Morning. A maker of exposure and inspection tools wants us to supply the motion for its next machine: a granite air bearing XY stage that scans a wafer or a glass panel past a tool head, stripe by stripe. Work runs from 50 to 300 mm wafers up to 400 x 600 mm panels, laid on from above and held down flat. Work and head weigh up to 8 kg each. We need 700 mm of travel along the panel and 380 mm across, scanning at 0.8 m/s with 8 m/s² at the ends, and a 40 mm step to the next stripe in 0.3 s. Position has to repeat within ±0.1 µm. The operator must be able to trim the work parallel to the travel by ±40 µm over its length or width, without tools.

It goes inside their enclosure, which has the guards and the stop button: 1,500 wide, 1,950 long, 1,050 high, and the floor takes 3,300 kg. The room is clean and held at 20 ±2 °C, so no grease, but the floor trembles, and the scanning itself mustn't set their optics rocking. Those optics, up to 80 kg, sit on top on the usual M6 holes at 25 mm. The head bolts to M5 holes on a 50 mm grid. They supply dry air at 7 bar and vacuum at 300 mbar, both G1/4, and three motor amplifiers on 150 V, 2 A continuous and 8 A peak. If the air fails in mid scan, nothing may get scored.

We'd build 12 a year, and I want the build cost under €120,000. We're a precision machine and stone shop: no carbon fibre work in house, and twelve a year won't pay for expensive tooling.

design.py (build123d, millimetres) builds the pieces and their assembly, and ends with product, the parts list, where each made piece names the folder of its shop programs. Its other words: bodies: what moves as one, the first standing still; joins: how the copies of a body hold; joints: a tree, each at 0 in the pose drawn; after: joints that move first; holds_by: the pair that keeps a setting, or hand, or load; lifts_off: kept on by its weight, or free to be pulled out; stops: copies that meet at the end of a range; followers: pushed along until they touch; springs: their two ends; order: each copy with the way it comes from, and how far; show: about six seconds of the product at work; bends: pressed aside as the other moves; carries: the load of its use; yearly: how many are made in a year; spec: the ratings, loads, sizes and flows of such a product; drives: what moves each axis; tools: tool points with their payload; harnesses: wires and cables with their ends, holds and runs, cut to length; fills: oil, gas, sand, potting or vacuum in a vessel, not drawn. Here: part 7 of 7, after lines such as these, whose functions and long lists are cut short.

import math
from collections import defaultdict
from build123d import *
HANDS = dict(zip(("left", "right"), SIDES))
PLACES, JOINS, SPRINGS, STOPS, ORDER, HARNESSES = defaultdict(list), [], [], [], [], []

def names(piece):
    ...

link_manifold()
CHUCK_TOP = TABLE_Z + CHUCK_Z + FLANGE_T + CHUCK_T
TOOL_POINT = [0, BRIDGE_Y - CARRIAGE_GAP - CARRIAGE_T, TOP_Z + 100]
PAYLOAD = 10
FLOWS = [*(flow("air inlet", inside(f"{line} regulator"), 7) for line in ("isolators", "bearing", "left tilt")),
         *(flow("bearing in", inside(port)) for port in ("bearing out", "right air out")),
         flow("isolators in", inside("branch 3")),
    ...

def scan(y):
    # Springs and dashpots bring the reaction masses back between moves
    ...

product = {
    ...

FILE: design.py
    # There are three motors. Each table motor pushes the table one way and its own reaction mass the other, so a recoil has no
    # drive of its own; the y axis names the left motor, and has the force of both
    # The carriage steps between scans. With its payload it brings 13 J at full speed, and 16 J with the motor still pushing;
    # the buffer then tips it with 185 N m, and its weight and the slope's magnets hold it down with 230.
    "drives": [
        {"joint": "y axis", "by": ["Table track yoke-1", "Table coil potting-1"], "rated": 260, "peak": 1040, "speed": 1000,
         "brake": False, "with": "left recoil"},
        {"joint": "x axis", "by": ["Carriage track yoke-1", "Carriage coil potting-1"], "rated": 50, "peak": 200, "speed": 1000, "brake": False},
        *({"joint": f"{hand} recoil", "by": [coil, yoke], "rated": 130, "peak": 520, "speed": 200, "brake": False, "with": "y axis"}
          for hand, coil, yoke in zip(HANDS, names("Table coil potting"), names("Table track yoke")[::4]))],
    "tools": [{"on": "Chuck plate-1", "at": [0, 0, CHUCK_TOP], "payload_kg": PAYLOAD},
              {"on": "Carriage plate-1", "at": TOOL_POINT, "payload_kg": PAYLOAD}],
    "carries": [{"on": ["Chuck plate-1"], "newtons": 10 * PAYLOAD}, {"on": ["Carriage plate-1"], "newtons": 10 * PAYLOAD},
                {"on": ["Top plate-1"], "newtons": 1000}],

    # Supplies, all from the controller's rack, which stands apart; its lines end at the connector box:
    #   three amplifiers, 150 V bus, 2 A rated, 8 A peak   Motor socket-1 to -3: U, V, W, earth (bonded to the shell), PTC chain
    #   control, 24 V 1 A                                  D-sub 25 of the interface board, fused there
    #   encoders, 5 V 0.2 A                                two D-sub 15 of the interface board
    #   dry air 7 bar, 70 l/min; vacuum 300 mbar           the elbows on the shut-off valve and on the manifold's back
    # Loads and inputs:
    #   left and right table motor    amplifiers 1 and 2    table's band, a plug pair under the slide, leads, coil board, windings in star
    #   carriage motor                amplifier 3           bridge lines, a plug pair at each end of the carriage's band, leads, coil board
    #   three thermistor chains       amplifiers' PTC input coil board, motor cable; a winding over 90 C switches its amplifier off
    #   two read heads                encoder inputs        junction board of the slide, encoder cable in its band, interface board
    #   two recoil sensors            analogue inputs       mass lines, interface board; a table motor commutates on the encoder less its sensor
    #   two limit sensors, table      limit inputs          junction board, signal cable in the band, interface board; each opens over its flag
    #   two strip sensors, carriage   limit inputs          likewise; each opens where it runs off the lower preload strip
    #   eleven zone valves            RS-485                valve board under the chuck, valve bus, the table's junction board
    #   their vacuum switches         RS-485                likewise; the table moves only while each zone under the work reports vacuum
    #   the table's thermistor        RS-485                on the valve board; the controller takes out the growth about the chuck's middle
    #   shut-off valve                output "air on"       interface board, panel lines
    #   pressure switch               input "supply ok"     panel lines; under 5.5 bar of supply the motors brake, on the reservoir's air
    #   bearing switch                input "air ok"        its lead; under 4.5 bar in the manifold the motors brake, which takes 0.13 s,
    #                                                       and then hold the slides until they have landed; 120 s after it opens
    #                                                       a timed relay of its own breaks both enable channels
    #   vacuum sensor                 analogue input        its lead; it watches the vacuum supply
    # The stop button and the interlocks belong to the enclosure of the tool that takes the stage, and lie in the same chain;
    # they break it after 0.3 to 0.5 s.
    # Stone insulates, so the reaction masses, the bridge's earth bar, the air panel and the manifold each have an earth wire to the box,
    # and each slide is earthed through its motor cable.
    "harnesses": HARNESSES,
    # The base's trestles, the jigs that bring the yokes together, and the shims under coils and magnets are left out
    "order": ORDER,
    "show": [{"move": {**scan(-380), "x axis": -170}, "seconds": 1.2}, {"move": scan(330), "seconds": 1.2},
             {"move": {"x axis": 15}, "seconds": 0.5}, {"move": scan(-270), "seconds": 1.2},
             {"move": {"x axis": 200}, "seconds": 0.5}, {"move": scan(330), "seconds": 1.2},
             {"move": {**scan(0), "x axis": 0}, "seconds": 0.9}],
    "spec": {"size": [1345, 1816, 943], "grams": 2900000, "bar": 5, "mbar": 300, "wafer": 300, "range_c": [18, 22], "volts": 150, "watts": 110,
             "mates": [["Top plate-1", "table holes M6"], ["Chuck plate-1", "wafer chuck 300", [0, 0, CHUCK_TOP], [0, 0, 1]],
                       ["Shut-off valve-1", "G1/4"], ["Manifold-1", "G1/4"]],
             "flows": FLOWS,
             "loads": [{"in": housing, "bar": 6} for housing in names("Isolator housing")]},
}
